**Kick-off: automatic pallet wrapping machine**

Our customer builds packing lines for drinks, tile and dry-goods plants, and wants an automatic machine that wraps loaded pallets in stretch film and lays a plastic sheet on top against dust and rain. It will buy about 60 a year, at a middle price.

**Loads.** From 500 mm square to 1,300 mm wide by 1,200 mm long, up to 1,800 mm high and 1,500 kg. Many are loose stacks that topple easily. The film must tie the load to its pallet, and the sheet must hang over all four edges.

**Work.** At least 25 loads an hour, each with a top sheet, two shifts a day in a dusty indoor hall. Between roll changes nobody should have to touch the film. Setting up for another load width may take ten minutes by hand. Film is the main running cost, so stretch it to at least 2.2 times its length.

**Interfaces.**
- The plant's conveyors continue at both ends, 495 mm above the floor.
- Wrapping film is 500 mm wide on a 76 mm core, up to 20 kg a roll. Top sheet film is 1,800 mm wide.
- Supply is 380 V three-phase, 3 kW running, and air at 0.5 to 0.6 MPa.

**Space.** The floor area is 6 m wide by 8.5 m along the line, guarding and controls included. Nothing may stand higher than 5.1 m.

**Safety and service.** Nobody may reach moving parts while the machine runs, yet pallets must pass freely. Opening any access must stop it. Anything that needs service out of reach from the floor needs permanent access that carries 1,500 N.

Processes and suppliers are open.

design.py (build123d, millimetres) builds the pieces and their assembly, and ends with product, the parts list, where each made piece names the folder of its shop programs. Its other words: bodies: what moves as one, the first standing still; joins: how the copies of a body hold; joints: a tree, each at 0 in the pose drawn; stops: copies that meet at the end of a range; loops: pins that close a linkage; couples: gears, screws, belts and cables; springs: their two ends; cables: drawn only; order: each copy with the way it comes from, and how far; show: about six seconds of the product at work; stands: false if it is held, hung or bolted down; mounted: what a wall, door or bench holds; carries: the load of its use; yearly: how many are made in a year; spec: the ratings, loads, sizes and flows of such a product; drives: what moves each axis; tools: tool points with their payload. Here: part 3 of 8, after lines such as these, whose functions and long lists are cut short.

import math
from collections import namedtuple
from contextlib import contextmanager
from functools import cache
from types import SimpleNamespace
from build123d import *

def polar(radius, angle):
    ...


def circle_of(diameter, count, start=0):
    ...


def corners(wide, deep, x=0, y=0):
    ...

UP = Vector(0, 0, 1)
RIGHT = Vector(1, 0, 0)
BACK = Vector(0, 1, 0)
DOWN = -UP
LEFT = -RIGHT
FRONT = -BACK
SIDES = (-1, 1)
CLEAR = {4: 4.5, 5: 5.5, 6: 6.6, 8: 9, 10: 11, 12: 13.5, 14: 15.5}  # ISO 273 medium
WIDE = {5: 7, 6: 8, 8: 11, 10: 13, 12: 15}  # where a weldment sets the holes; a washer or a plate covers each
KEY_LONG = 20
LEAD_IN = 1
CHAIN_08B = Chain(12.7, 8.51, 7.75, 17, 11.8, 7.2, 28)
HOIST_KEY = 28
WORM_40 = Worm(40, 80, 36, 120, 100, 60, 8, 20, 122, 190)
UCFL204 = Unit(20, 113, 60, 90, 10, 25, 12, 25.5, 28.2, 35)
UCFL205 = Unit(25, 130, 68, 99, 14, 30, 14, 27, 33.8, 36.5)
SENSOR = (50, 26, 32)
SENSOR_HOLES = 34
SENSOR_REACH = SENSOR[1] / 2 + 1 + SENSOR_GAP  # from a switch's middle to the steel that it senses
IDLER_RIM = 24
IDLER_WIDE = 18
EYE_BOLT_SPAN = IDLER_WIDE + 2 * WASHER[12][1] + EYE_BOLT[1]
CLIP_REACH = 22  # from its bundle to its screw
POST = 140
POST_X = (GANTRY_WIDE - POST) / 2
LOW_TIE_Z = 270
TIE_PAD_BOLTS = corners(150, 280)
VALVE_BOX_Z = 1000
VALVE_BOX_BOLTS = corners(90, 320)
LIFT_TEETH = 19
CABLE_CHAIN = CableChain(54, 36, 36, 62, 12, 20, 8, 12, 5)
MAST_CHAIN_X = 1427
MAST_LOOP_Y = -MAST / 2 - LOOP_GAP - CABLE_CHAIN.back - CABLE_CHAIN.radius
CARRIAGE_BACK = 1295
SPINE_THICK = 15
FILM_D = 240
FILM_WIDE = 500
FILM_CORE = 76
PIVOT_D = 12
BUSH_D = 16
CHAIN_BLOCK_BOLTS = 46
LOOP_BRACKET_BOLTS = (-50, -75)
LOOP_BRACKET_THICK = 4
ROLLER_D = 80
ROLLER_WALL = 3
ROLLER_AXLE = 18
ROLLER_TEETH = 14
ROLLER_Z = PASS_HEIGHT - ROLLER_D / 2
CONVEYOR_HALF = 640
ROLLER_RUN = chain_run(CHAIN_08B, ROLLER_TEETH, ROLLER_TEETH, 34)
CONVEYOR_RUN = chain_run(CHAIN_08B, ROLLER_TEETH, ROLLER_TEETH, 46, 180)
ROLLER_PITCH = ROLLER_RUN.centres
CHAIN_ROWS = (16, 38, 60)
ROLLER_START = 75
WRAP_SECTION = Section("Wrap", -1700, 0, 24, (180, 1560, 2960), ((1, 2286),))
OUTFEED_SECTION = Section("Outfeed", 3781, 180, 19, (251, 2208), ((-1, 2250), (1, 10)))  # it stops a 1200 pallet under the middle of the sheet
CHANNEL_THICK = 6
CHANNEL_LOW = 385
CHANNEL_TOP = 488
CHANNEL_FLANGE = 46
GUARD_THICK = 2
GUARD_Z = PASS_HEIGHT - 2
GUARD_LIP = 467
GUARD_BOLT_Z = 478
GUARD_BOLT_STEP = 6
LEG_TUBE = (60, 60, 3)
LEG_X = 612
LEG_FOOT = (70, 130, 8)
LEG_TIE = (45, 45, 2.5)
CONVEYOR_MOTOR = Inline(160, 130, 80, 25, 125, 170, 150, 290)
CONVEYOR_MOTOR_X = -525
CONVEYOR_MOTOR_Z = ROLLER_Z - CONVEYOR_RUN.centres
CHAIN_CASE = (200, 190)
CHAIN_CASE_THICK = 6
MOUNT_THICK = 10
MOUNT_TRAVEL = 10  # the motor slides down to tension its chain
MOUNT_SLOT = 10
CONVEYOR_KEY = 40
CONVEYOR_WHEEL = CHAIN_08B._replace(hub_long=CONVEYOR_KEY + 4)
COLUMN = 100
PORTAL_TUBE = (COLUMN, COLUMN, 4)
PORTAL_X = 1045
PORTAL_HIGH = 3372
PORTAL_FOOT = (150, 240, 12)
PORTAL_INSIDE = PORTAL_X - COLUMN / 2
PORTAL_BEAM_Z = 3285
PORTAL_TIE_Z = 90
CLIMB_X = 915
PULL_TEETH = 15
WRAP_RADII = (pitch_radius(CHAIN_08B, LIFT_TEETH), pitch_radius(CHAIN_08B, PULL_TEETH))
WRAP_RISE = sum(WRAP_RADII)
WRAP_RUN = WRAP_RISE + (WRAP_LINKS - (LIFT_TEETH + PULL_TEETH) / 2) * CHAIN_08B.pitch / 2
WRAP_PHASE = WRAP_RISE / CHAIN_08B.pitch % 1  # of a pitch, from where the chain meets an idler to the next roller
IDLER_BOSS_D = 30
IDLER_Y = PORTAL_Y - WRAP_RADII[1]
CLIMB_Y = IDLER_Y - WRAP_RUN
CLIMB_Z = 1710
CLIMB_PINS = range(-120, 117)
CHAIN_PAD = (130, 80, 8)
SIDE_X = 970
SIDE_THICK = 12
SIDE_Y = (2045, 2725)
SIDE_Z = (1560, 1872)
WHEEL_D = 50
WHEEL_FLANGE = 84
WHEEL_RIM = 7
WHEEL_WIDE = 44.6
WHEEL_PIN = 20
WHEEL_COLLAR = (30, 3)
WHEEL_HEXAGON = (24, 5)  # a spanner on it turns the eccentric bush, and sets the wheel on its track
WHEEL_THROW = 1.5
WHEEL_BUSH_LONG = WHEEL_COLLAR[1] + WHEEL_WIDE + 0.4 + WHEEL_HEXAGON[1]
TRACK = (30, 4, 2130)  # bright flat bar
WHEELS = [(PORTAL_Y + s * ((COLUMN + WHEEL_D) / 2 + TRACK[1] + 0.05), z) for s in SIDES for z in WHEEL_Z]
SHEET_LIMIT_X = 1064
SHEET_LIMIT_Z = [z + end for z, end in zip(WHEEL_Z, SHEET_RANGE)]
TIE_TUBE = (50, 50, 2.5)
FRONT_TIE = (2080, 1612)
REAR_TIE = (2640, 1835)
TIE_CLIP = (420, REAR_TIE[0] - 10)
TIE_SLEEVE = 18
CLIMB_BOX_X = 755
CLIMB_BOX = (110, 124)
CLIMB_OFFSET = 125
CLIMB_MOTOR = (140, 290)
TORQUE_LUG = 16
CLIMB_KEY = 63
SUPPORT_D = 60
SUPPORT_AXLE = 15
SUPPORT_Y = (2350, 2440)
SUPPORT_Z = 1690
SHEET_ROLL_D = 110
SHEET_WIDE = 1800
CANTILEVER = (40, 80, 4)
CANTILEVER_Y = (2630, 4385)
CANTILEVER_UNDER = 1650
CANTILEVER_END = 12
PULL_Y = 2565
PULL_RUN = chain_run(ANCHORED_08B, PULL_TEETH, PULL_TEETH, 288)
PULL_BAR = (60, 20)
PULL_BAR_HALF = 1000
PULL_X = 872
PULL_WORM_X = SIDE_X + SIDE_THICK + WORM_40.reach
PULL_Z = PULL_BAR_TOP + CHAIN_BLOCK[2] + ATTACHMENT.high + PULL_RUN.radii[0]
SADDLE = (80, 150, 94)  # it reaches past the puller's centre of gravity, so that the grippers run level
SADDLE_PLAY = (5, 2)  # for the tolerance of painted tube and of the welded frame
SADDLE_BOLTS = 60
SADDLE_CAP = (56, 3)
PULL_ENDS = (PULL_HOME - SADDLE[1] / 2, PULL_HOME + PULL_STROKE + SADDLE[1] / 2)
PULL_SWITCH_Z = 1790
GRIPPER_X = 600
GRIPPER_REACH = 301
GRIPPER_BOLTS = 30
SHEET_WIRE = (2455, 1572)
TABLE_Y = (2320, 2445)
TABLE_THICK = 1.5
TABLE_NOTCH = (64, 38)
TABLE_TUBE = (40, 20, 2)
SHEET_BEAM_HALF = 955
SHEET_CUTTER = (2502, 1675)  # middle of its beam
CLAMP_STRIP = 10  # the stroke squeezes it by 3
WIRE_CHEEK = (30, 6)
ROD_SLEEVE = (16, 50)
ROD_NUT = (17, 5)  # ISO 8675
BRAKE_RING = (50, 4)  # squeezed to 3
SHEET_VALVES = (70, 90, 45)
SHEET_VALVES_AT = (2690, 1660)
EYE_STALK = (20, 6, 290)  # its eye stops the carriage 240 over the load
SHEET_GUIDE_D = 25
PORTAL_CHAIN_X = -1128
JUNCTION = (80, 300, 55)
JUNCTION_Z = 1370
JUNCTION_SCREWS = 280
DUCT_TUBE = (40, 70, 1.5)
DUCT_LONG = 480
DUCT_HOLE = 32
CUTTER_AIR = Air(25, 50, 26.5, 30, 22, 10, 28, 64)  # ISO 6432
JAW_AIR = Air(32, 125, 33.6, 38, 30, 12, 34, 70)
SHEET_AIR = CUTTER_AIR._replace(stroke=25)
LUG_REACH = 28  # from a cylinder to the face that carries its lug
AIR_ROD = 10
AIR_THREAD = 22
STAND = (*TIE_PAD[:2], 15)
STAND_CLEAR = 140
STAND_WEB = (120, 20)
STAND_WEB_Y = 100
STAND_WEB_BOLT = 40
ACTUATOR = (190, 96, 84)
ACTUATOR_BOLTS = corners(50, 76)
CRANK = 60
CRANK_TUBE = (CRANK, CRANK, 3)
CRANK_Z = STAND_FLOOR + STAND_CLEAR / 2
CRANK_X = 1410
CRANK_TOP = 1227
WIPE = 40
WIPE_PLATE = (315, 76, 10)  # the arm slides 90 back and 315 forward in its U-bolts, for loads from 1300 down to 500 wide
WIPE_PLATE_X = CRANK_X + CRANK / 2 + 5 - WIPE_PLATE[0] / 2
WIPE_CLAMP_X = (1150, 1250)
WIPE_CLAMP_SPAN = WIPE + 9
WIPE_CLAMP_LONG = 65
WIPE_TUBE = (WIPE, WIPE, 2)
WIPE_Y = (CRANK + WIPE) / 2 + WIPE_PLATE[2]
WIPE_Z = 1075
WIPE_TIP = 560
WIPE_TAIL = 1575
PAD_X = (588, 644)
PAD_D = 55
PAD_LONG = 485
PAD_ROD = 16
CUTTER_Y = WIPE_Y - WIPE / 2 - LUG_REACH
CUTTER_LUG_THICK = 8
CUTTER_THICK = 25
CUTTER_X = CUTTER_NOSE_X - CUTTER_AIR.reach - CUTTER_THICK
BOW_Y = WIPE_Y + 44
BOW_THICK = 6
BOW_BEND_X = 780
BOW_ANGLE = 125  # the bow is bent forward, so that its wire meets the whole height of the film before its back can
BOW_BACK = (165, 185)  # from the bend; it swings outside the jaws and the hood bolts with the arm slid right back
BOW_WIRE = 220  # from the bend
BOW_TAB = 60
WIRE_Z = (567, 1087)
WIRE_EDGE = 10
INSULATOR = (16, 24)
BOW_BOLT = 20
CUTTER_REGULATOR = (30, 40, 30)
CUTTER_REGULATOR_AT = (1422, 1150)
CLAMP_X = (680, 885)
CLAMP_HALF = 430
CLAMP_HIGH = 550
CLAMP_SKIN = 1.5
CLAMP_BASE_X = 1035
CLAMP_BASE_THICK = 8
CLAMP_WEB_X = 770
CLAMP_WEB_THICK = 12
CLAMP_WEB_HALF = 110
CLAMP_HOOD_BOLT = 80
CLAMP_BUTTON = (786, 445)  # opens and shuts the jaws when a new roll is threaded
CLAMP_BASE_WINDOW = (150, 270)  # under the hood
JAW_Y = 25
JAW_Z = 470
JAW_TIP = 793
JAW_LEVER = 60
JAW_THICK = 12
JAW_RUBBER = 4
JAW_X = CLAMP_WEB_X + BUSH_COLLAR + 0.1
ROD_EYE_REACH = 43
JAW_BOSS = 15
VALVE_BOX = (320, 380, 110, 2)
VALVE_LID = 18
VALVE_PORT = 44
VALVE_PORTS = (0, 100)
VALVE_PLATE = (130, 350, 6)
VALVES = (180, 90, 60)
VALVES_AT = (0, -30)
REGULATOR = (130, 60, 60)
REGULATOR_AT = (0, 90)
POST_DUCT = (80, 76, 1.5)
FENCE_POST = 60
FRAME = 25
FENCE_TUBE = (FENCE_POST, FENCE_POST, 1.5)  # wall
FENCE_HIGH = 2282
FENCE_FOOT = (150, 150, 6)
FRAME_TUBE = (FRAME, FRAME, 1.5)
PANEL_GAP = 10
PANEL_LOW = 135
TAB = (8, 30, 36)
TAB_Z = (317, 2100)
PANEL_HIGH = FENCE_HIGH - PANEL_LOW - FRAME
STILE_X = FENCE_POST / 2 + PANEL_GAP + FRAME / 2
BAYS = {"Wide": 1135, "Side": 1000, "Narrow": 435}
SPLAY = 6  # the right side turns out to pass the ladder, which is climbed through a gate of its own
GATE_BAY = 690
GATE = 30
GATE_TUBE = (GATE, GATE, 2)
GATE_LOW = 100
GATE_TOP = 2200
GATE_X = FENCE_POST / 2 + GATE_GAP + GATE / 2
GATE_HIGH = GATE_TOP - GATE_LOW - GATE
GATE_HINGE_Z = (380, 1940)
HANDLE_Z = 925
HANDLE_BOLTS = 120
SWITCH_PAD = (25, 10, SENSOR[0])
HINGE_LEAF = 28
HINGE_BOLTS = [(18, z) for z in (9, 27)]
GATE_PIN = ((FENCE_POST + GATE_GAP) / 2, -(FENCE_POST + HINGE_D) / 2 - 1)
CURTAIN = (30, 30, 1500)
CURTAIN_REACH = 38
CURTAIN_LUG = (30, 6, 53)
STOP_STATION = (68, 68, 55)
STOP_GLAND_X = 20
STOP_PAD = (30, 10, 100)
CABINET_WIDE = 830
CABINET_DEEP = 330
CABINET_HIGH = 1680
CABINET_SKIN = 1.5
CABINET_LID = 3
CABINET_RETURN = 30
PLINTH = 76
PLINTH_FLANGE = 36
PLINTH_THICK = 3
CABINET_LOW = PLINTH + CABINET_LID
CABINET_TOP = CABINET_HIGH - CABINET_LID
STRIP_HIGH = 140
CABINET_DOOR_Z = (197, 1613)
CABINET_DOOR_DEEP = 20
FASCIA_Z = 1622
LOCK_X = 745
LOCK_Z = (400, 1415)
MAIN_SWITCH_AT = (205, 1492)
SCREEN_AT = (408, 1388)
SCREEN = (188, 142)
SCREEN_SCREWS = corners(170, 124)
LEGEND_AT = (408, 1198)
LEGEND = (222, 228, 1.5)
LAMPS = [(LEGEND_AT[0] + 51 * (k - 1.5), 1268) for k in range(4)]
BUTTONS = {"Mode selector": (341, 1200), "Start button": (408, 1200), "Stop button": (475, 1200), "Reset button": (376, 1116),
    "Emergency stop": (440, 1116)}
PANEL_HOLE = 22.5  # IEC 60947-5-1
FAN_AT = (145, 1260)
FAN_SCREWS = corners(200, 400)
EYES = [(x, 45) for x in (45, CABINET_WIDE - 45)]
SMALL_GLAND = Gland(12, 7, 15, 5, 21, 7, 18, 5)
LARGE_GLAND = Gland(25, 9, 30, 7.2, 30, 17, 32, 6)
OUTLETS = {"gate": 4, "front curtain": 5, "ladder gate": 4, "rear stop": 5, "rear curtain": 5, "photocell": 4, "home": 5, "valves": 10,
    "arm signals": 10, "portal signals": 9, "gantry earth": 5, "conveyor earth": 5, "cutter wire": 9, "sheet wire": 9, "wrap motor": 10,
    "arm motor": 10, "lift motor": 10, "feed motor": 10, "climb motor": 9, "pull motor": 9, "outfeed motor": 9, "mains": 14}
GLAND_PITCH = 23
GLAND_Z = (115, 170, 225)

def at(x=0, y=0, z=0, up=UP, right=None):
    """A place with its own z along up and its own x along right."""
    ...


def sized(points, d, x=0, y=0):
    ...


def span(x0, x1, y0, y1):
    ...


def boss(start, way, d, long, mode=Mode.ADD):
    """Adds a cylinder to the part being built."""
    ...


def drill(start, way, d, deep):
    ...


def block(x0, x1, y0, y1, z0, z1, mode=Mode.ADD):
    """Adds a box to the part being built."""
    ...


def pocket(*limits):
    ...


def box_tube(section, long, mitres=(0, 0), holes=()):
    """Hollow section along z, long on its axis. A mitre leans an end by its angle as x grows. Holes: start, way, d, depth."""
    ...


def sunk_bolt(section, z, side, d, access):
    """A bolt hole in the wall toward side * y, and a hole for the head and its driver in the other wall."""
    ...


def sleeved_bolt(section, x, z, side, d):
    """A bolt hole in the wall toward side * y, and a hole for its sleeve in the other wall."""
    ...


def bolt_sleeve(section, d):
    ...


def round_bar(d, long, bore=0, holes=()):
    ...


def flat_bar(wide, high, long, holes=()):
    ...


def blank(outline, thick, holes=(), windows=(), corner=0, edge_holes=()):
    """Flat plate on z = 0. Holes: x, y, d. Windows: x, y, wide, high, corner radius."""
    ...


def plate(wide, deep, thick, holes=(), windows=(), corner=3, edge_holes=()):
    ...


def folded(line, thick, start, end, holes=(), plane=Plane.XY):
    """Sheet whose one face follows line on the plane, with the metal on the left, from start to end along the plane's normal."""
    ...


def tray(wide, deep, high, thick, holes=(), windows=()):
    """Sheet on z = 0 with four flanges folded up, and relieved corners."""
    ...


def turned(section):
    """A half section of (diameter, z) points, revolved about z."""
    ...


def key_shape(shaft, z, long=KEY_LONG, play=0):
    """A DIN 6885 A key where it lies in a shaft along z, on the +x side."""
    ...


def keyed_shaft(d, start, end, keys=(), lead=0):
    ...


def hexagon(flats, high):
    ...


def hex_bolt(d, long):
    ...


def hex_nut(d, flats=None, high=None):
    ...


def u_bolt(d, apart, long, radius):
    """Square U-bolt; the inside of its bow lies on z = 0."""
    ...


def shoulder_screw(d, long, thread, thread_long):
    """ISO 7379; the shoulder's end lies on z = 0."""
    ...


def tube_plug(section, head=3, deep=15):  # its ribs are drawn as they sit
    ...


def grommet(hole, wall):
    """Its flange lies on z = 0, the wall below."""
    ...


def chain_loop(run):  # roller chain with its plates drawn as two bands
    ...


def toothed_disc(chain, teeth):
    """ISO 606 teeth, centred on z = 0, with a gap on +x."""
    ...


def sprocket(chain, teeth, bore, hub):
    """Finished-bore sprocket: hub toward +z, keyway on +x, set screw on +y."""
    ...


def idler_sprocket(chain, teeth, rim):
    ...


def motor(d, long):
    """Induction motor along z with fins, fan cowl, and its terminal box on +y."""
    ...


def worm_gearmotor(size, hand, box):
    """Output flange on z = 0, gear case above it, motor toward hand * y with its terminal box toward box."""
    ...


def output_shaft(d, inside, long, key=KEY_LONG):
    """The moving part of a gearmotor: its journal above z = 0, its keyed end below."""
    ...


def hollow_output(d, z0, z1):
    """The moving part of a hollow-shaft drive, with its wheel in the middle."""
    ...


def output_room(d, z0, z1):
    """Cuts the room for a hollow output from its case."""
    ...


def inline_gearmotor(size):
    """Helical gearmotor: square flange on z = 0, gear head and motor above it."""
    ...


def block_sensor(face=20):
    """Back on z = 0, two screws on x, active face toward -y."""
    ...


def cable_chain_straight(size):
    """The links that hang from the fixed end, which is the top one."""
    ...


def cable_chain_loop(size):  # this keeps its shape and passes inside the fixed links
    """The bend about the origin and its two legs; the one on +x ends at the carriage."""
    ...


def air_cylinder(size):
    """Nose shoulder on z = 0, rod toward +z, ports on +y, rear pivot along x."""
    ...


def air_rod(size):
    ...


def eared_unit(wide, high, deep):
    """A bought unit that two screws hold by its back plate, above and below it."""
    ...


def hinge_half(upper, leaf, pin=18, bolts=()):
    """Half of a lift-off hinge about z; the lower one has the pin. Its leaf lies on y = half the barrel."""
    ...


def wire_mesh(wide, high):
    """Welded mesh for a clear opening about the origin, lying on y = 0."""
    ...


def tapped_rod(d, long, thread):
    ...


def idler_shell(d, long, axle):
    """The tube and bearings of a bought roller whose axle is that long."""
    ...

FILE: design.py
@cache
def make_film_roll():
    return round_bar(FILM_D, FILM_WIDE, FILM_CORE)


@cache
def make_cable_loop_bracket():
    face, back = CARRIAGE_BACK - SPINE_THICK - LOOP_BRACKET_THICK, MAST_LOOP_Y - CABLE_CHAIN.radius - CABLE_CHAIN.back - LOOP_BRACKET_THICK
    holes = [((face, y, 0), RIGHT, CLEAR[6], LOOP_BRACKET_THICK)
        for y in LOOP_BRACKET_BOLTS] + [((MAST_CHAIN_X + s * CABLE_CHAIN.screws / 2, back, 0), BACK, 4, LOOP_BRACKET_THICK) for s in SIDES]
    return folded([(face, LOOP_BRACKET_BOLTS[0] + 14), (face, back), (MAST_CHAIN_X + 28, back)], LOOP_BRACKET_THICK, -20, 20, holes)


def roller_y(k):
    return (k + 0.5) * ROLLER_PITCH


def guard_bolts(section):
    return [k * ROLLER_PITCH for k in (*range(1, section.rollers - 3, GUARD_BOLT_STEP), section.rollers - 1)]


def side_channel(section):
    """Drawn about its middle, so that one piece serves both sides."""
    half, web = section.rollers * ROLLER_PITCH / 2, -CONVEYOR_HALF - CHANNEL_THICK
    holes = [((web, roller_y(k) - half, ROLLER_Z), RIGHT, CLEAR[10], CHANNEL_THICK) for k in range(section.rollers)]
    holes += [((web, y - half, GUARD_BOLT_Z), RIGHT, 6, CHANNEL_THICK) for y in guard_bolts(section)]
    return folded([(web, CHANNEL_TOP), (web, CHANNEL_LOW), (CHANNEL_FLANGE - CONVEYOR_HALF, CHANNEL_LOW)], CHANNEL_THICK, -half, half,
        holes, Plane.XZ)


def chain_guard(section):
    lip = -CONVEYOR_HALF - CHANNEL_THICK - GUARD_THICK
    holes = [((lip, y, GUARD_BOLT_Z), RIGHT, WIDE[6], GUARD_THICK) for y in guard_bolts(section)]
    return folded([(ROLLER_START - 4 - CONVEYOR_HALF, GUARD_Z), (lip, GUARD_Z), (lip, GUARD_LIP)], GUARD_THICK,
        -section.rollers * ROLLER_PITCH, 0, holes, Plane.XZ)


@cache
def make_wrap_conveyor_channel():
    return side_channel(WRAP_SECTION)


@cache
def make_outfeed_conveyor_channel():
    return side_channel(OUTFEED_SECTION)


@cache
def make_wrap_chain_guard():
    return chain_guard(WRAP_SECTION)


@cache
def make_outfeed_chain_guard():
    return chain_guard(OUTFEED_SECTION)


@cache
def make_conveyor_leg():
    return box_tube(LEG_TUBE, CHANNEL_LOW - LEG_FOOT[2])


@cache
def make_conveyor_foot():
    return plate(*LEG_FOOT, [(0, s * (LEG_FOOT[1] / 2 - 17), CLEAR[12]) for s in SIDES])


@cache
def make_conveyor_tie():
    return box_tube(LEG_TIE, 2 * LEG_X - LEG_TUBE[0])


@cache
def make_chain_case_cheek():
    wide, high = CHAIN_CASE
    top = CHANNEL_LOW + 45 - CONVEYOR_MOTOR_Z
    return blank([(-wide / 2 - 10, -high / 2), (wide / 2 + 10, -high / 2), (wide / 2 + 70, top), (-wide / 2 - 70, top)], CHAIN_CASE_THICK,
        corner=6)


@cache
def make_chain_case_wall():
    return plate(CONVEYOR_MOTOR_X - MOUNT_THICK + CONVEYOR_HALF + CHANNEL_THICK, CHAIN_CASE[1] - 10, CHAIN_CASE_THICK, corner=0)


@cache
def make_conveyor_motor_mount():
    with BuildPart() as mount:
        add(plate(*CHAIN_CASE, MOUNT_THICK))
        with BuildSketch():
            SlotCenterToCenter(MOUNT_TRAVEL, CONVEYOR_MOTOR.spigot + 0.3, rotation=90)
            with Locations(*corners(CONVEYOR_MOTOR.holes, CONVEYOR_MOTOR.holes)):
                SlotCenterToCenter(MOUNT_TRAVEL, MOUNT_SLOT, rotation=90)
        extrude(amount=MOUNT_THICK, mode=Mode.SUBTRACT)
    return mount.part


def conveyor_shell(rows):
    end = 2 * CONVEYOR_HALF - 4
    with BuildPart() as shell:
        add(turned([(ROLLER_AXLE + 0.1, 4), (38, 4), (38, ROLLER_START), (ROLLER_D, ROLLER_START), (ROLLER_D, end),
            (ROLLER_AXLE + 0.1, end), (ROLLER_AXLE + 0.1, end - 14),
                    (ROLLER_D - 2 * ROLLER_WALL, end - 14), (ROLLER_D - 2 * ROLLER_WALL, ROLLER_START + 6),
                        (ROLLER_AXLE + 0.1, ROLLER_START + 6)]))
        with Locations(*[Pos(0, 0, z) * Rot(0, 0, 90) for z in rows]):
            add(toothed_disc(CHAIN_08B, ROLLER_TEETH))
        drill((0, 0, 0), UP, ROLLER_AXLE + 0.1, ROLLER_START)
    return shell.part


@cache
def make_conveyor_roller():
    return conveyor_shell(CHAIN_ROWS[:2])


@cache
def make_conveyor_roller_axle():
    return tapped_rod(ROLLER_AXLE, 2 * CONVEYOR_HALF, 10)


@cache
def make_drive_roller():
    return conveyor_shell(CHAIN_ROWS)


@cache
def make_drive_roller_axle():
    return tapped_rod(ROLLER_AXLE, 2 * CONVEYOR_HALF, 10)


@cache
def make_roller_chain_loop():
    return chain_loop(ROLLER_RUN)


@cache
def make_conveyor_drive_chain():
    return chain_loop(CONVEYOR_RUN)


@cache
def make_conveyor_gearmotor():
    return inline_gearmotor(CONVEYOR_MOTOR)


@cache
def make_conveyor_gearmotor_shaft():
    return output_shaft(CONVEYOR_MOTOR.shaft, CONVEYOR_MOTOR.head_long - 10, CONVEYOR_MOTOR_X + CONVEYOR_HALF - CHAIN_ROWS[2] + 4,
        CONVEYOR_KEY)


@cache
def make_conveyor_sprocket():
    return sprocket(CONVEYOR_WHEEL, ROLLER_TEETH, CONVEYOR_MOTOR.shaft, 42)


@cache
def make_photocell():
    return block_sensor()


@cache
def make_portal_column():
    """The right one as drawn; the left one is turned half round."""
    low = PORTAL_FOOT[2]
    holes = [((SHEET_LIMIT_X - PORTAL_X, COLUMN / 2, z + s * SENSOR_HOLES / 2 - low), FRONT, 4, 10) for z in SHEET_LIMIT_Z for s in SIDES]
    holes += [((COLUMN / 2, 0, JUNCTION_Z + s * JUNCTION_SCREWS / 2 - low), LEFT, 4, 10) for s in SIDES]
    return box_tube(PORTAL_TUBE, PORTAL_HIGH - low, holes=holes)


@cache
def make_portal_foot():
    return plate(*PORTAL_FOOT, sized(corners(100, 190), 18), corner=8)


@cache
def make_portal_beam():
    return box_tube(PORTAL_TUBE, 2 * PORTAL_INSIDE,
        holes=[((0, COLUMN / 2, PORTAL_INSIDE + s * CLIMB_X), FRONT, CLEAR[12], COLUMN) for s in SIDES])


@cache
def make_portal_plug():
    return tube_plug(PORTAL_TUBE)


@cache
def make_chain_pad():
    return plate(*CHAIN_PAD, [(0, 0, CLEAR[12])])


def climbing_studs():
    ends = [k * CHAIN_08B.pitch for k in (CLIMB_PINS[0] - 1, CLIMB_PINS[-1] + 1)]
    return list(zip(ends, (PORTAL_TIE_Z - COLUMN / 2 - 26 - CLIMB_Z, PORTAL_BEAM_Z + COLUMN / 2 + 26 - CLIMB_Z)))


@cache
def make_climbing_chain():  # its plates are drawn as two bands
    """An open length with a tensioning stud at each end."""
    chain, ((low, foot), (high, head)) = CHAIN_08B, climbing_studs()
    with BuildPart() as bands:
        block(-chain.wide / 2, chain.wide / 2, -chain.high / 2, chain.high / 2, low - 10, high + 10)
        pocket(-chain.inner / 2, chain.inner / 2, -chain.high, chain.high, low, high)
        boss((0, 0, foot), UP, 12, low - foot)
        boss((0, 0, high), UP, 12, head - high)
    roller = round_bar(chain.roller, chain.inner - 0.02).solid()
    return Part([bands.solid(), *(roller.moved(at(0.01 - chain.inner / 2, 0, k * chain.pitch, RIGHT)) for k in CLIMB_PINS)])


def wrap_pins():
    """The rollers of the wrap's upper half, about the sprocket's axis; the first two lie in the hanging run."""
    (large, small), run, pins = WRAP_RADII, WRAP_RUN / CHAIN_08B.pitch, []
    for k in range(2, round(run + (PULL_TEETH + LIFT_TEETH) / 4)):
        s = WRAP_PHASE + k - PULL_TEETH / 4
        if s < 0:
            pins.append(Vector(WRAP_RUN, WRAP_RISE) + polar(small, -90 - s * 360 / PULL_TEETH))
        elif s < run:
            pins.append(Vector(WRAP_RUN - s * CHAIN_08B.pitch, large))
        else:
            pins.append(polar(large, 90 + (s - run) * 360 / LIFT_TEETH))
    return pins


@cache
def make_climbing_chain_wrap():  # the links that lie on the three wheels; the hanging run is drawn unbroken behind them
    chain, (large, small) = CHAIN_08B, WRAP_RADII
    with BuildPart() as wrap:
        with BuildSketch(Plane.XY.offset(chain.inner / 2), Plane.XY.offset(-chain.wide / 2)):
            with BuildLine():
                for s in SIDES:
                    edge, bend = large + s * chain.high / 2, small - s * chain.high / 2
                    CenterArc((0, 0), edge, 90, 90)
                    Line((0, edge), (WRAP_RUN, edge))
                    CenterArc((WRAP_RUN, WRAP_RISE), bend, -90, 90)
                for x, y in ((-large, 0), (WRAP_RUN + small, WRAP_RISE)):
                    Line((x - chain.high / 2, y), (x + chain.high / 2, y))
            make_face()
            mirror(about=Plane.XZ)
            split(bisect_by=Plane.YZ.offset(WRAP_RUN + small - chain.high / 2 - 1), keep=Keep.BOTTOM)
        extrude(amount=(chain.wide - chain.inner) / 2, dir=UP)
        add([Solid.make_cylinder(chain.roller / 2, chain.inner + 2, Plane((pin.X, s * pin.Y, -1 - chain.inner / 2))) for pin in wrap_pins()
            for s in SIDES], clean=False)
    return wrap.part


@cache
def make_wheel_track():
    return flat_bar(*TRACK)


@cache
def make_sheet_side_plate():
    holes = [*sized(WHEELS, 12, 0, WHEEL_THROW), *[(y, SUPPORT_Z, CLEAR[8]) for y in SUPPORT_Y], (PULL_Y, PULL_Z, WORM_40.spigot + 0.3)]
    holes += sized(circle_of(WORM_40.circle, 4, 45), 8, PULL_Y, PULL_Z) + sized(ear_screws(SHEET_VALVES, SHEET_VALVES_AT), 4)
    for s in SIDES:
        holes += [(CLIMB_Y, CLIMB_Z + s * UCFL205.centres / 2, CLEAR[UCFL205.bolt]), (PULL_Y, PULL_Z + s * UCFL204.centres / 2, UCFL204.bolt)]
        holes += [(IDLER_Y, CLIMB_Z + s * WRAP_RISE, CLEAR[12]), (PULL_ENDS[0] - SENSOR_REACH, PULL_SWITCH_Z + s * SENSOR_HOLES / 2, 4)]
    return blank(span(*SIDE_Y, *SIDE_Z), SIDE_THICK, holes, corner=15)


def idler_boss_section():
    long, pilot = SIDE_X - CLIMB_X - IDLER_WIDE / 2, CLEAR[12] - 0.1
    return [(0, -6), (pilot - 2, -6), (pilot, -5), (pilot, 0), (IDLER_BOSS_D, 0), (IDLER_BOSS_D, long), (12, long), (12, long - 30), (0, long - 30)]


@cache
def make_idler_boss():  # its pilot sets it in the side plate for welding
    return turned(idler_boss_section())


@cache
def make_sheet_tie():
    x, y = TIE_CLIP
    return box_tube(TIE_TUBE, 2 * SIDE_X, holes=[((y + CLIP_REACH - REAR_TIE[0], TIE_TUBE[1] / 2, SIDE_X + x), FRONT, 4, 10)])


@cache
def make_torque_tie():
    return box_tube(TIE_TUBE, 2 * SIDE_X, holes=[((0, TIE_TUBE[1] / 2, SIDE_X + CLIMB_BOX_X + CLIMB_BOX[0] / 2), FRONT, TIE_SLEEVE,
        TIE_TUBE[1])])


@cache
def make_tie_sleeve():
    return round_bar(TIE_SLEEVE, TIE_TUBE[1], WIDE[10])


@cache
def make_table_beam():
    return box_tube(TABLE_TUBE, 2 * SIDE_X)


@cache
def make_sheet_table():
    (back, lip), (wide, deep), half = TABLE_Y, TABLE_NOTCH, SHEET_WIDE / 2 + 20
    notches = [(s * GRIPPER_X + u * wide / 2, lip - v * deep) for s in SIDES[::-1] for u, v in ((1, 0), (1, 1), (-1, 1), (-1, 0))]
    return blank([(-half, back), (half, back), (half, lip), *notches, (-half, lip)], TABLE_THICK, corner=5)


@cache
def make_sheet_guide():
    return round_bar(SHEET_GUIDE_D, 2 * SIDE_X, SHEET_GUIDE_D - 4)


def wheel_section():
    bore = WHEEL_PIN + 0.1
    return [(bore, 0), (WHEEL_FLANGE, 0), (WHEEL_FLANGE, WHEEL_RIM - 1), (WHEEL_FLANGE - 2, WHEEL_RIM), (WHEEL_D, WHEEL_RIM),
        (WHEEL_D, WHEEL_WIDE - 1), (WHEEL_D - 2, WHEEL_WIDE), (bore, WHEEL_WIDE)]


@cache
def make_guide_wheel():
    return turned(wheel_section())


@cache
def make_guide_wheel_bush():
    with BuildPart() as bush:
        boss((0, 0, 0), UP, *WHEEL_COLLAR)
        boss((0, 0, 0), UP, WHEEL_PIN, WHEEL_BUSH_LONG)
        add(Pos(0, 0, WHEEL_BUSH_LONG - WHEEL_HEXAGON[1]) * hexagon(*WHEEL_HEXAGON))
        drill((WHEEL_THROW, 0, 0), UP, 12.1, WHEEL_BUSH_LONG)
    return bush.part


@cache
def make_wheel_screw():
    return hex_bolt(12, 65)


@cache
def make_sheet_beam():
    return box_tube(TABLE_TUBE, 2 * SHEET_BEAM_HALF)


@cache
def make_clamp_strip():
    return flat_bar(CLAMP_STRIP, CLAMP_STRIP, SHEET_WIDE)


@cache
def make_wire_cheek():
    (wide, thick), (y, z), (beam_y, beam_z) = WIRE_CHEEK, SHEET_WIRE, SHEET_CUTTER
    front, back, top = beam_y - wide / 2, beam_y + wide / 2, beam_z + TABLE_TUBE[0] / 2 + 5
    return blank([(y - 10, z - 10), (back, z - 10), (back, top), (front, top), (front, z + 10), (y - 10, z + 10)], thick, [(y, z, 6)], corner=4)


@cache
def make_rod_sleeve():
    return round_bar(*ROD_SLEEVE, holes=[((0, 0, ROD_SLEEVE[1]), DOWN, AIR_ROD, AIR_THREAD + 3)])


@cache
def make_rod_nut():
    return hex_nut(AIR_ROD, *ROD_NUT)


@cache
def make_sheet_cylinder():
    return air_cylinder(SHEET_AIR)


@cache
def make_sheet_cylinder_rod():
    return air_rod(SHEET_AIR)


@cache
def make_sheet_valves():
    return eared_unit(*SHEET_VALVES)


@cache
def make_brake_ring():
    return round_bar(*BRAKE_RING, SUPPORT_AXLE)

@cache
def make_eye_stalk():
    thick = EYE_STALK[1]
    return flat_bar(*EYE_STALK, [((0, thick / 2, (SENSOR[0] + s * SENSOR_HOLES) / 2), FRONT, 4, thick) for s in SIDES])


def hub_middle(x):
    return x - (CHAIN_08B.hub_long - CHAIN_08B.tooth) / 2


def climb_keys():
    return (-hub_middle(CLIMB_X), HOIST_KEY), (CLIMB_BOX_X + CLIMB_BOX[0] / 2, CLIMB_KEY), (hub_middle(CLIMB_X), HOIST_KEY)


def pull_keys():
    return [(x, KEY_LONG) for x in (-hub_middle(PULL_X), hub_middle(PULL_X), PULL_WORM_X)]


@cache
def make_climb_key():
    return key_shape(UCFL205.bore, 0, CLIMB_KEY)


@cache
def make_climb_shaft():
    return keyed_shaft(UCFL205.bore, 2 - SIDE_X, SIDE_X - 2, climb_keys())


@cache
def make_pull_shaft():
    return keyed_shaft(UCFL204.bore, 2 - SIDE_X, PULL_WORM_X + 18, pull_keys())


def climb_motor_seat():
    return at(0, CLIMB_OFFSET, 0, DOWN, BACK)


@cache
def make_climb_gearmotor():
    """Parallel-shaft unit: its own z runs along the hollow output, its own y is up."""
    thick, wide = CLIMB_BOX
    lug, seat = FRONT_TIE[0] - CLIMB_Y, FRONT_TIE[1] + TIE_TUBE[1] / 2 - CLIMB_Z
    with BuildPart() as case:
        add(blank(span(-wide / 2, wide / 2, seat, CLIMB_OFFSET + wide / 2), thick, corner=30))
        block(lug - 18, 0, seat, seat + TORQUE_LUG, thick / 2 - 22, thick / 2 + 22)
        add(climb_motor_seat() * motor(*CLIMB_MOTOR))
        output_room(UCFL205.bore, 0, thick)
        drill((lug, seat, thick / 2), BACK, CLEAR[10], TORQUE_LUG)
    return case.part


@cache
def make_climb_gearmotor_output():
    return hollow_output(UCFL205.bore, 0, CLIMB_BOX[0])


@cache
def make_pull_gearmotor():
    with BuildPart() as case:
        add(worm_gearmotor(WORM_40, -1, UP))
        output_room(WORM_40.shaft, 20, WORM_40.reach + 19.9)
    return case.part


@cache
def make_pull_gearmotor_output():
    return hollow_output(WORM_40.shaft, 20, WORM_40.reach + 19.9)


@cache
def make_pull_sprocket():
    return sprocket(CHAIN_08B, PULL_TEETH, WORM_40.shaft, 40)


@cache
def make_pull_idler():
    return idler_sprocket(CHAIN_08B, PULL_TEETH, IDLER_RIM)


@cache
def make_pull_idler_ring():
    return round_bar(IDLER_RIM, IDLER_WIDE, 12.1)


@cache
def make_pull_chain():
    return chain_loop(PULL_RUN)


@cache
def make_cantilever():
    return box_tube(CANTILEVER, CANTILEVER_Y[1] - CANTILEVER_Y[0])


@cache
def make_cantilever_end():
    holes = [(PULL_X + s * EYE_BOLT_SPAN / 2, PULL_Z, CLEAR[12]) for s in SIDES]
    return blank(span(PULL_X - EYE_BOLT_SPAN, SIDE_X, CANTILEVER_UNDER, CANTILEVER_UNDER + CANTILEVER[1]), CANTILEVER_END, holes, corner=8)


@cache
def make_puller_bar():
    spots = ((SIDE_X - CANTILEVER[0] / 2, SADDLE_BOLTS, WIDE[8]), (PULL_X, CHAIN_BLOCK_BOLTS, WIDE[8]))
    holes = [((0, PULL_BAR[1] / 2, PULL_BAR_HALF + s * x + t * apart / 2), FRONT, d, PULL_BAR[1]) for x, apart, d in spots for s in SIDES
        for t in SIDES]
    return flat_bar(*PULL_BAR, 2 * PULL_BAR_HALF, holes)


@cache
def make_puller_outrigger():
    wide, thick = PULL_BAR
    holes = [((s * GRIPPER_BOLTS / 2, thick / 2, GRIPPER_REACH - wide / 2), FRONT, CLEAR[6], thick) for s in SIDES]
    return flat_bar(wide, thick, GRIPPER_REACH - wide / 2 + 20, holes)


@cache
def make_saddle_cap():  # its ends trip the limit switches
    (wide, long, _), (high, thick) = SADDLE, SADDLE_CAP
    holes = [((s * SADDLE_BOLTS / 2, 0, 0), UP, CLEAR[8], thick) for s in SIDES]
    return folded([(-long / 2, high), (-long / 2, 0), (long / 2, 0), (long / 2, high)], thick, -wide / 2, wide / 2, holes, Plane.YZ)


def saddle_groove():
    return 0, CANTILEVER[0] + SADDLE_PLAY[0], CANTILEVER[1] + SADDLE_PLAY[1]


@cache
def make_puller_saddle():
    wide, long, high = SADDLE
    _, groove, deep = saddle_groove()
    with BuildPart() as saddle:
        block(-wide / 2, wide / 2, -long / 2, long / 2, -high, 0)
        pocket(-groove / 2, groove / 2, -long, long, -deep, 0)
        for s in SIDES:
            drill((s * SADDLE_BOLTS / 2, 0, 0), DOWN, CLEAR[8], high)
    return saddle.part


@cache
def make_sheet_gripper():
    with BuildPart() as body:
        with BuildSketch(Plane.YZ):  # the lower jaw ends in a ramp that lifts the film's edge into the mouth
            Polygon((20, 0), (-80, 0), (-80, -30), (-40, -30), (-40, -42.1), (-80, -42.1), (-94, -47.5), (-94, -48), (-28, -48), (-28, -30),
                (20, -30), align=None)
        extrude(amount=24, both=True)
        drill((0, -66, -30), UP, 16.1, 26)
        for s in SIDES:
            drill((s * GRIPPER_BOLTS / 2, 0, 0), DOWN, 6, 15)
    return body.part


@cache
def make_sheet_gripper_piston():
    with BuildPart() as piston:
        boss((0, -66, -34), UP, 16, 29.9)
        block(-20, 20, -78, -54, -34.1, -30.1)
    return piston.part


@cache
def make_support_roller():
    return idler_shell(SUPPORT_D, 2 * SIDE_X, SUPPORT_AXLE)


@cache
def make_support_roller_axle():
    return tapped_rod(SUPPORT_AXLE, 2 * SIDE_X, 8)


@cache
def make_sheet_roll():
    return round_bar(SHEET_ROLL_D, SHEET_WIDE, FILM_CORE)


@cache
def make_wire_insulator():
    with BuildPart() as insulator:
        boss((0, 0, 0), UP, *INSULATOR)
        boss((0, 0, 0), DOWN, 6, 6)
    return insulator.part


@cache
def make_portal_cable_chain():
    return cable_chain_straight(CABLE_CHAIN)


@cache
def make_portal_cable_loop():
    return cable_chain_loop(CABLE_CHAIN)


@cache
def make_cable_chain_lug():
    reach = -PORTAL_CHAIN_X - PORTAL_X - COLUMN / 2
    return flat_bar(12, 30, reach + 22, [((-6, 0, reach + s * CABLE_CHAIN.screws / 2), RIGHT, 4, 12) for s in SIDES])


@cache
def make_cable_loop_arm():
    reach = -PORTAL_CHAIN_X - SIDE_X - SIDE_THICK
    return flat_bar(6, 40, reach + 28, [((-3, 0, reach + s * CABLE_CHAIN.screws / 2), RIGHT, 4, 6) for s in SIDES])


@cache
def make_junction_box():
    wide, high, deep = JUNCTION
    with BuildPart() as box:
        add(plate(wide, high, 3, [(0, s * JUNCTION_SCREWS / 2, CLEAR[4]) for s in SIDES]))
        add(plate(wide, high - 40, deep, corner=6))
    return box.part


@cache
def make_portal_duct():
    return box_tube(DUCT_TUBE, DUCT_LONG, holes=[((0, DUCT_TUBE[1] / 2, JUNCTION[2] / 2), FRONT, DUCT_HOLE, 5)])


@cache
def make_duct_grommet():
    return grommet(DUCT_HOLE, DUCT_TUBE[2])


def unit_holes(size):
    return [(s * size.centres / 2, 0, size.bolt) for s in SIDES]


@cache
def make_stand_base():
    return plate(*STAND, [*sized(TIE_PAD_BOLTS, CLEAR[10]), *unit_holes(UCFL205)])


@cache
def make_stand_web():
    return flat_bar(*STAND_WEB, STAND_CLEAR, [((s * STAND_WEB_BOLT, 0, STAND_CLEAR), DOWN, 10, 22) for s in SIDES])


@cache
def make_stand_roof():
    holes = [(0, 0, 34), *unit_holes(UCFL205), *sized(ACTUATOR_BOLTS, 8), *[(s * STAND_WEB_BOLT, STAND_WEB_Y, WIDE[10]) for s in SIDES]]
    return blank(span(-75, 75, -55, STAND_WEB_Y + 20), STAND[2], holes, corner=8)


@cache
def make_swing_actuator():
    long, wide, high = ACTUATOR
    with BuildPart() as case:
        add(plate(0.5 * long, wide, high, sized(ACTUATOR_BOLTS, CLEAR[8]), corner=5))
        output_room(UCFL205.bore, 0, high)
        for s in SIDES:
            block(s * 0.24 * long, s * long / 2, -wide / 2 + 10, wide / 2 - 10, 4, high - 4)  # the two cylinders
            boss((s * 0.4 * long, wide / 2 - 12, high / 2), BACK, 14, 16)
    return case.part


@cache
def make_swing_actuator_pinion():
    return hollow_output(UCFL205.bore, 1, ACTUATOR[2] - 1)


@cache
def make_actuator_lid():
    return plate(*ACTUATOR[:2], 5, sized(ACTUATOR_BOLTS, CLEAR[8]), corner=5)


def swing_key():
    return STAND_CLEAR + STAND[2] + 35


@cache
def make_swing_shaft():
    return keyed_shaft(UCFL205.bore, 2, swing_key() + 20, [(swing_key(), KEY_LONG)], LEAD_IN)


@cache
def make_wipe_crank():
    return box_tube(CRANK_TUBE, POST_X + 36 - CRANK_X, (45, 0), [((CRANK / 2, 0, POST_X - CRANK_X), LEFT, UCFL205.bore, CRANK)])


@cache
def make_wipe_upright():
    holes = [((x - CRANK_X, -CRANK / 2, z - CRANK_Z), BACK, 4, 10) for x, z in ear_screws(CUTTER_REGULATOR, CUTTER_REGULATOR_AT)]
    return box_tube(CRANK_TUBE, CRANK_TOP - CRANK_Z, (45, 0), holes)


@cache
def make_cutter_regulator():
    with BuildPart() as regulator:
        add(eared_unit(*CUTTER_REGULATOR))
        boss((0, 0, CUTTER_REGULATOR[2]), UP, 26, 24)  # knob
        chamfer(regulator.edges().group_by(Axis.Z)[-1], 2)
    return regulator.part


def wipe_clamp_nuts():
    return [(x, WIPE_Z + s * WIPE_CLAMP_SPAN / 2) for x in WIPE_CLAMP_X for s in SIDES]


@cache
def make_wipe_clamp_plate():
    return plate(*WIPE_PLATE, sized(wipe_clamp_nuts(), CLEAR[8], -WIPE_PLATE_X, -WIPE_Z), corner=5)


@cache
def make_wipe_u_bolt():
    return u_bolt(8, WIPE_CLAMP_SPAN, WIPE_CLAMP_LONG, 8)


@cache
def make_wipe_plug():
    return tube_plug(WIPE_TUBE)


@cache
def make_upright_plug():
    return tube_plug(CRANK_TUBE)


@cache
def make_wipe_arm():
    holes = [hole for x in PAD_X for hole in sunk_bolt(WIPE_TUBE, x - WIPE_TIP, 1, CLEAR[8], PAD_ROD + 0.5)]
    return box_tube(WIPE_TUBE, WIPE_TAIL - WIPE_TIP, holes=holes)


@cache
def make_wipe_rod():
    return round_bar(PAD_ROD, WIPE - WIPE_TUBE[2] + 5 + PAD_LONG, holes=[((0, 0, 0), UP, 8, 25)])


@cache
def make_wipe_pad():
    return round_bar(PAD_D, PAD_LONG, PAD_ROD)


@cache
def make_cutter_lug():
    return blank(span(-22, LUG_REACH, -20, 20), CUTTER_LUG_THICK, [(0, 0, CUTTER_AIR.nose + 0.4)])


@cache
def make_cutter_cylinder():
    return air_cylinder(CUTTER_AIR)


@cache
def make_cutter_cylinder_rod():
    return air_rod(CUTTER_AIR)


@cache
def make_ring_nut():
    return hex_nut(22, 27, 6)


@cache
def make_cutter_slide():
    edge = [((BOW_Y, s * BOW_BOLT, CUTTER_THICK / 2), LEFT, 6, 19) for s in SIDES]
    return blank(span(CUTTER_Y - 18, BOW_Y, -34, 34), CUTTER_THICK, [(CUTTER_Y, 0, AIR_ROD)], [(WIPE_Y, 0, WIPE + 1, WIPE + 1, 3.5)], 4,
        edge)


@cache
def make_hot_wire_bow():
    (low, high), (back, inner), middle = WIRE_Z, BOW_BACK, CUTTER_X + CUTTER_THICK / 2
    bend, far = Vector(BOW_BEND_X, BOW_Y), BOW_WIRE + WIRE_EDGE
    bolts = [((middle, BOW_Y, WIPE_Z + s * BOW_BOLT), BACK, CLEAR[6], BOW_THICK) for s in SIDES]
    with BuildPart() as bow:
        add(folded([bend + polar(far, BOW_ANGLE), bend, (CUTTER_X + CUTTER_THICK, BOW_Y)], BOW_THICK, low - WIRE_EDGE, WIPE_Z + BOW_TAB / 2, bolts))
        with Locations(bow_frame()):
            pocket(-back, back, -back, back, 0, WIPE_Z - BOW_TAB / 2)
            pocket(inner, far, -back, back, low + WIRE_EDGE, high - WIRE_EDGE)
            for z in WIRE_Z:
                drill((BOW_WIRE, 0, z), FRONT, 6, BOW_THICK)
    return bow.part


def bow_frame():
    """Its x runs from the bend along the bow; the wire stands on its +y side."""
    return Pos(BOW_BEND_X, BOW_Y) * Rot(0, 0, BOW_ANGLE)


@cache
def make_clamp_base():
    anchors = [(CLAMP_BASE_X - 40, s * (CLAMP_HALF - 50), CLEAR[12]) for s in SIDES]
    windows = [(sum(CLAMP_X) / 2, s * (CLAMP_HALF + CLAMP_WEB_HALF) / 2, *CLAMP_BASE_WINDOW, 20) for s in SIDES]
    return blank(span(CLAMP_X[0], CLAMP_BASE_X, -CLAMP_HALF, CLAMP_HALF), CLAMP_BASE_THICK, anchors, windows, corner=3)


@cache
def make_clamp_web():
    top = CLAMP_HIGH - CLAMP_SKIN
    edge = [((s * CLAMP_HOOD_BOLT, top, CLAMP_WEB_THICK / 2), FRONT, 6, 16) for s in SIDES]
    return blank(span(-CLAMP_WEB_HALF, CLAMP_WEB_HALF, CLAMP_BASE_THICK, top), CLAMP_WEB_THICK, [(s * JAW_Y, JAW_Z, 10) for s in SIDES],
        [(0, 320, 130, 190, 20)], edge_holes=edge)


@cache
def make_clamp_boss():
    half = CLAMP_WEB_HALF - 10
    return flat_bar(JAW_BOSS, 20, 2 * half, [((JAW_BOSS / 2, 0, half + s * (JAW_Y + JAW_LEVER)), LEFT, 8, JAW_BOSS) for s in SIDES])


@cache
def make_clamp_hood():
    line = [(CLAMP_HALF, CLAMP_BASE_THICK), (CLAMP_HALF, CLAMP_HIGH), (-CLAMP_HALF, CLAMP_HIGH), (-CLAMP_HALF, CLAMP_BASE_THICK)]
    holes = [((CLAMP_WEB_X - CLAMP_WEB_THICK / 2, s * CLAMP_HOOD_BOLT, CLAMP_HIGH), DOWN, WIDE[6], CLAMP_SKIN) for s in SIDES]
    holes += [((CLAMP_BUTTON[0], -CLAMP_HALF, CLAMP_BUTTON[1]), BACK, PANEL_HOLE, CLAMP_SKIN)]
    with BuildPart() as hood:
        add(folded(line, CLAMP_SKIN, CLAMP_X[0] + CLAMP_SKIN, CLAMP_X[1] - CLAMP_SKIN, holes, Plane.YZ))
        reach = JAW_Y + JAW_TIP - JAW_Z + 5
        pocket(JAW_X - 2.5, JAW_X + JAW_THICK + 2.5, -reach, reach, CLAMP_HIGH - 5, CLAMP_HIGH)
    return hood.part


@cache
def make_clamp_side():
    """The notch lets the hood lift off the hoses."""
    low, notch = CLAMP_BASE_THICK, [(-25, 0), (-25, 65), (25, 65), (25, 0)]
    return blank([(-CLAMP_HALF, low), *[(y, low + z) for y, z in notch], (CLAMP_HALF, low), (CLAMP_HALF, CLAMP_HIGH),
        (-CLAMP_HALF, CLAMP_HIGH)], CLAMP_SKIN, corner=3)


@cache
def make_clamp_jaw():
    """About its pivot; the gripping edge is on -x."""
    face, tip = JAW_RUBBER - JAW_Y, JAW_TIP - JAW_Z
    outline = [(face + 3, -8), (-8, -18), (10, -18), (JAW_LEVER + 18, JAW_LEVER - 6), (JAW_LEVER + 10, JAW_LEVER + 18),
        (16, JAW_LEVER + 18), (face + 20, tip), (face, tip), (face, 20)]
    return blank(outline, JAW_THICK, [(0, 0, BUSH_D), (JAW_LEVER, JAW_LEVER, 8)], corner=5)


@cache
def make_jaw_rubber():
    return plate(220, JAW_THICK, JAW_RUBBER, corner=0)


@cache
def make_jaw_pivot_screw():
    return shoulder_screw(PIVOT_D, 16, 10, 16)


@cache
def make_cylinder_pin_screw():
    return shoulder_screw(10, 16, 8, 12)


@cache
def make_jaw_cylinder():
    return air_cylinder(JAW_AIR)


@cache
def make_jaw_cylinder_rod():
    return air_rod(JAW_AIR)


@cache
def make_rod_eye():
    with BuildPart() as eye:
        boss((0, 0, 0), UP, 14, ROD_EYE_REACH - 8)
        boss((-7.2, 0, ROD_EYE_REACH), RIGHT, 26, 14.4)
        drill((-8, 0, ROD_EYE_REACH), RIGHT, 10.05, 16)
        drill((0, 0, 0), UP, AIR_ROD, AIR_THREAD + 3)
    return eye.part


def ear_screws(size, spot):
    return [(spot[0], spot[1] + s * (size[1] / 2 + 8)) for s in SIDES]


@cache
def make_valve_box():
    wide, high, deep, thick = VALVE_BOX
    with BuildPart() as box:
        add(tray(*VALVE_BOX, sized(VALVE_BOX_BOLTS, WIDE[8])))
        for x in VALVE_PORTS:
            drill((x, -high / 2, POST_DUCT[1] / 2), BACK, VALVE_PORT, thick)
        drill((0, -high / 2, deep - 8), BACK, 6.4, high)
    return box.part


@cache
def make_valve_plate():
    return plate(*VALVE_PLATE, [*sized(VALVE_BOX_BOLTS, CLEAR[8]),
        *sized(ear_screws(VALVES, VALVES_AT) + ear_screws(REGULATOR, REGULATOR_AT), 4)])


@cache
def make_valve_box_lid():
    wide, high, _, thick = VALVE_BOX
    with BuildPart() as lid:
        add(tray(wide + 2 * thick + 1, high + 2 * thick, VALVE_LID + 2, thick))
        drill((0, -high, 12), BACK, CLEAR[5], 2 * high)
    return lid.part


@cache
def make_valve_grommet():
    return grommet(VALVE_PORT, VALVE_BOX[3])


@cache
def make_clinch_nut():
    return turned([(5, -0.9), (6.4, -0.9), (6.4, 0), (8.7, 0), (8.7, 2), (5, 2)])


@cache
def make_valve_terminal():
    return eared_unit(*VALVES)


@cache
def make_air_regulator():
    return eared_unit(*REGULATOR)


@cache
def make_post_duct():
    return box_tube(POST_DUCT, VALVE_BOX_Z - VALVE_BOX[1] / 2 - LOW_TIE_Z - POST - 10)


@cache
def make_fence_post():
    return box_tube(FENCE_TUBE, FENCE_HIGH - FENCE_FOOT[2])


@cache
def make_fence_foot():
    return plate(*FENCE_FOOT, sized(corners(110, 110), 12), corner=5)


@cache
def make_fence_plug():
    return tube_plug(FENCE_TUBE)


@cache
def make_fence_tab():
    return flat_bar(*TAB, [((-TAB[0] / 2, 0, PANEL_GAP + FRAME / 2), RIGHT, 8, TAB[0])])


@cache
def make_splayed_tab():
    with BuildPart() as tab:
        add(make_fence_tab())
        block(-TAB[0] / 2, TAB[0] / 2, -TAB[1] / 2, TAB[1] / 2, -1, 0)
        split(bisect_by=Plane.XY.rotated((0, SPLAY, 0)))
    return tab.part


@cache
def make_panel_stile():
    return box_tube(FRAME_TUBE, PANEL_HIGH, (-45, 45),
        [hole for z in TAB_Z for hole in sleeved_bolt(FRAME_TUBE, 0, z - PANEL_LOW - FRAME / 2, 1, 8)])


@cache
def make_panel_sleeve():
    return bolt_sleeve(FRAME_TUBE, 8)


def panel_rail(bay):
    return box_tube(FRAME_TUBE, BAYS[bay] - 2 * STILE_X, (-45, 45))


def panel_mesh(bay):
    return wire_mesh(BAYS[bay] - 2 * STILE_X - FRAME, PANEL_HIGH - FRAME)


@cache
def make_wide_panel_rail():
    return panel_rail("Wide")


@cache
def make_side_panel_rail():
    return panel_rail("Side")


@cache
def make_narrow_panel_rail():
    return panel_rail("Narrow")


@cache
def make_wide_mesh():
    return panel_mesh("Wide")


@cache
def make_side_mesh():
    return panel_mesh("Side")


@cache
def make_narrow_mesh():
    return panel_mesh("Narrow")


@cache
def make_gate_header():
    return box_tube(FENCE_TUBE, GATE_BAY - FENCE_POST)


@cache
def make_switch_pad():
    _, thick, long = SWITCH_PAD
    return flat_bar(*SWITCH_PAD, [((0, thick / 2, (long + s * SENSOR_HOLES) / 2), FRONT, 4, thick) for s in SIDES])


def hinge_bolts(way):
    """Those in the gate (1) or in its post (-1)."""
    return [(GATE_PIN[0] + way * x, high + way * z) for high in GATE_HINGE_Z for x, z in HINGE_BOLTS]


@cache
def make_gate_post():
    return box_tube(FENCE_TUBE, FENCE_HIGH - FENCE_FOOT[2],
        holes=[hole for x, z in hinge_bolts(-1) for hole in sleeved_bolt(FENCE_TUBE, x, z - FENCE_FOOT[2], -1, 6)])


@cache
def make_post_sleeve():
    return bolt_sleeve(FENCE_TUBE, 6)


@cache
def make_gate_stile():
    """Its own z runs down."""
    return box_tube(GATE_TUBE, GATE_HIGH, (-45, 45),
        [hole for x, z in hinge_bolts(1) for hole in sleeved_bolt(GATE_TUBE, GATE_X - x, GATE_TOP - GATE / 2 - z, -1, 6)])


@cache
def make_gate_sleeve():
    return bolt_sleeve(GATE_TUBE, 6)


@cache
def make_gate_handle_stile():
    return box_tube(GATE_TUBE, GATE_HIGH, (-45, 45),
        [hole for s in SIDES for hole in sunk_bolt(GATE_TUBE, HANDLE_Z + s * HANDLE_BOLTS / 2 - GATE_LOW - GATE / 2, -1, CLEAR[6], 13)])


@cache
def make_gate_rail():
    return box_tube(GATE_TUBE, GATE_BAY - 2 * GATE_X, (-45, 45))


@cache
def make_gate_middle_rail():
    return box_tube(GATE_TUBE, GATE_BAY - 2 * GATE_X - GATE)


@cache
def make_gate_mesh():
    return wire_mesh(GATE_BAY - 2 * GATE_X - GATE, GATE_HIGH - GATE)


@cache
def make_gate_hinge_lower():
    return hinge_half(False, HINGE_LEAF, bolts=HINGE_BOLTS)


@cache
def make_gate_hinge_upper():
    return hinge_half(True, HINGE_LEAF, bolts=HINGE_BOLTS)


@cache
def make_gate_handle():
    half = HANDLE_BOLTS / 2
    with BuildPart() as handle:
        with BuildLine(Plane.XZ):
            FilletPolyline((-half, 0), (-half, 40), (half, 40), (half, 0), radius=18)
        with BuildSketch(Plane((-half, 0, 0))):
            Circle(9)
        sweep()
        for s in SIDES:
            drill((s * half, 0, 0), UP, 6, 14)
    return handle.part


@cache
def make_gate_switch():
    return block_sensor()


@cache
def make_curtain_lug():
    thick = CURTAIN_LUG[1]
    return flat_bar(*CURTAIN_LUG, [((0, thick / 2, CURTAIN_REACH), FRONT, CLEAR[6], thick)])


def curtain_bar():
    """Its window looks along +x, and it swivels on a screw in each end."""
    wide, _, long = CURTAIN
    with BuildPart() as bar:
        add(plate(*CURTAIN, corner=4, edge_holes=[((0, 0, 0), UP, 6, 15), ((0, 0, long), DOWN, 6, 15)]))
        pocket(wide / 2 - 1, wide, -8, 8, 20, long - 20)
    return bar.part


@cache
def make_light_curtain_emitter():
    return curtain_bar()


@cache
def make_light_curtain_receiver():
    return curtain_bar()


@cache
def make_stop_pad():
    _, thick, long = STOP_PAD
    return flat_bar(*STOP_PAD, [((x, thick / 2, z), FRONT, 4, thick) for x, z in ear_screws(STOP_STATION, (0, long / 2))])


@cache
def make_stop_station():
    wide, high, deep = STOP_STATION
    with BuildPart() as box:
        add(eared_unit(wide, high, deep))
        boss((STOP_GLAND_X, -high / 2, deep / 2), FRONT, 15, 18)
        pocket(3 - wide / 2, wide / 2 - 3, 3 - high / 2, high / 2 - 3, 3, deep - 16)
        drill((0, 0, deep), DOWN, 22, 16)
        drill((STOP_GLAND_X, 0, deep / 2), FRONT, OUTLETS["rear stop"], high)
    return box.part


@cache
def make_plinth_channel():
    return plinth_channel(CABINET_WIDE, [((s * (CABINET_WIDE / 2 - 80), 14 - PLINTH_FLANGE, 0), UP, CLEAR[10], PLINTH_THICK)
        for s in SIDES])  # for M10 anchors


@cache
def make_plinth_end_channel():
    return plinth_channel(CABINET_DEEP - 2 * PLINTH_FLANGE)


def plinth_channel(long, holes=()):
    return folded([(-PLINTH_FLANGE, 0), (0, 0), (0, PLINTH), (-PLINTH_FLANGE, PLINTH)], PLINTH_THICK, -long / 2, long / 2, holes, Plane.YZ)


def outlet(name):
    """Where a cable leaves the back wall, under its terminals: x, z and the gland."""
    k = list(OUTLETS).index(name)
    return CABINET_WIDE / 2 + (k - (len(OUTLETS) - 1) / 2) * GLAND_PITCH, GLAND_Z[k % len(GLAND_Z)], SMALL_GLAND if OUTLETS[name] <= SMALL_GLAND.bore else LARGE_GLAND


@cache
def make_cabinet_shell():
    w, d, lip = CABINET_WIDE, CABINET_DEEP, CABINET_RETURN
    holes = [((0, FAN_AT[0] + y, FAN_AT[1] + z), RIGHT, size, CABINET_SKIN) for y, z, size in [(0, 0, 125), *sized(FAN_SCREWS, CLEAR[5])]]
    holes += [((x, d, z), FRONT, size.thread + 0.2, CABINET_SKIN) for x, z, size in map(outlet, OUTLETS)]
    holes += [((w, d / 2 + 20 * a, 330 + 20 * b), LEFT, 10, CABINET_SKIN) for a in range(-3, 4) for b in range(3)]  # air outlet
    return folded([(w - lip, 0), (w, 0), (w, d), (0, d), (0, 0), (lip, 0)], CABINET_SKIN, CABINET_LOW, CABINET_TOP, holes)


@cache
def make_cabinet_floor():
    return blank(span(0, CABINET_WIDE, 0, CABINET_DEEP), CABINET_LID, corner=3)


@cache
def make_cabinet_roof():
    return blank(span(0, CABINET_WIDE, 0, CABINET_DEEP), CABINET_LID, sized(EYES, CLEAR[10]), corner=3)


@cache
def make_cabinet_strip():
    return plate(CABINET_WIDE - 2 * CABINET_RETURN, STRIP_HIGH, CABINET_SKIN, corner=0)


@cache
def make_cabinet_fascia():
    return tray(CABINET_WIDE - 6, CABINET_HIGH - FASCIA_Z, CABINET_DOOR_DEEP, CABINET_SKIN)


@cache
def make_cabinet_door():
    """Its own y runs down."""
    local = lambda x, z: (x - CABINET_WIDE / 2, sum(CABINET_DOOR_Z) / 2 - z)
    holes = [(*local(*spot), PANEL_HOLE) for spot in (MAIN_SWITCH_AT, *LAMPS, *BUTTONS.values(), *[(LOCK_X, z) for z in LOCK_Z])]
    holes += sized(SCREEN_SCREWS, CLEAR[5], *local(*SCREEN_AT))
    return tray(CABINET_WIDE, CABINET_DOOR_Z[1] - CABINET_DOOR_Z[0], CABINET_DOOR_DEEP, CABINET_SKIN, holes,
        [(*local(*SCREEN_AT), SCREEN[0] - 35, SCREEN[1] - 35)])


@cache
def make_legend_plate():
    return plate(*LEGEND, sized([*LAMPS, *BUTTONS.values()], PANEL_HOLE, -LEGEND_AT[0], -LEGEND_AT[1]))


@cache
def make_cabinet_hinge_lower():
    return hinge_half(False, 16, 8)


@cache
def make_cabinet_hinge_upper():
    return hinge_half(True, 16, 8)


def panel_device(head):
    """A 22 mm control: its head's half section over the panel, its barrel and contacts behind."""
    return turned([(0, -48), (20, -48), (20, -16), (22, -16), (22, 0), *head])


def push_button():
    return panel_device([(30, 0), (30, 8), (27, 11), (23, 11), (23, 13), (0, 13)])


@cache
def make_signal_lamp():
    return panel_device([(29, 0), (29, 6), (24, 14), (0, 15)])


@cache
def make_start_button():
    return push_button()


@cache
def make_stop_button():
    return push_button()


@cache
def make_reset_button():
    return push_button()


@cache
def make_clamp_button():
    return push_button()
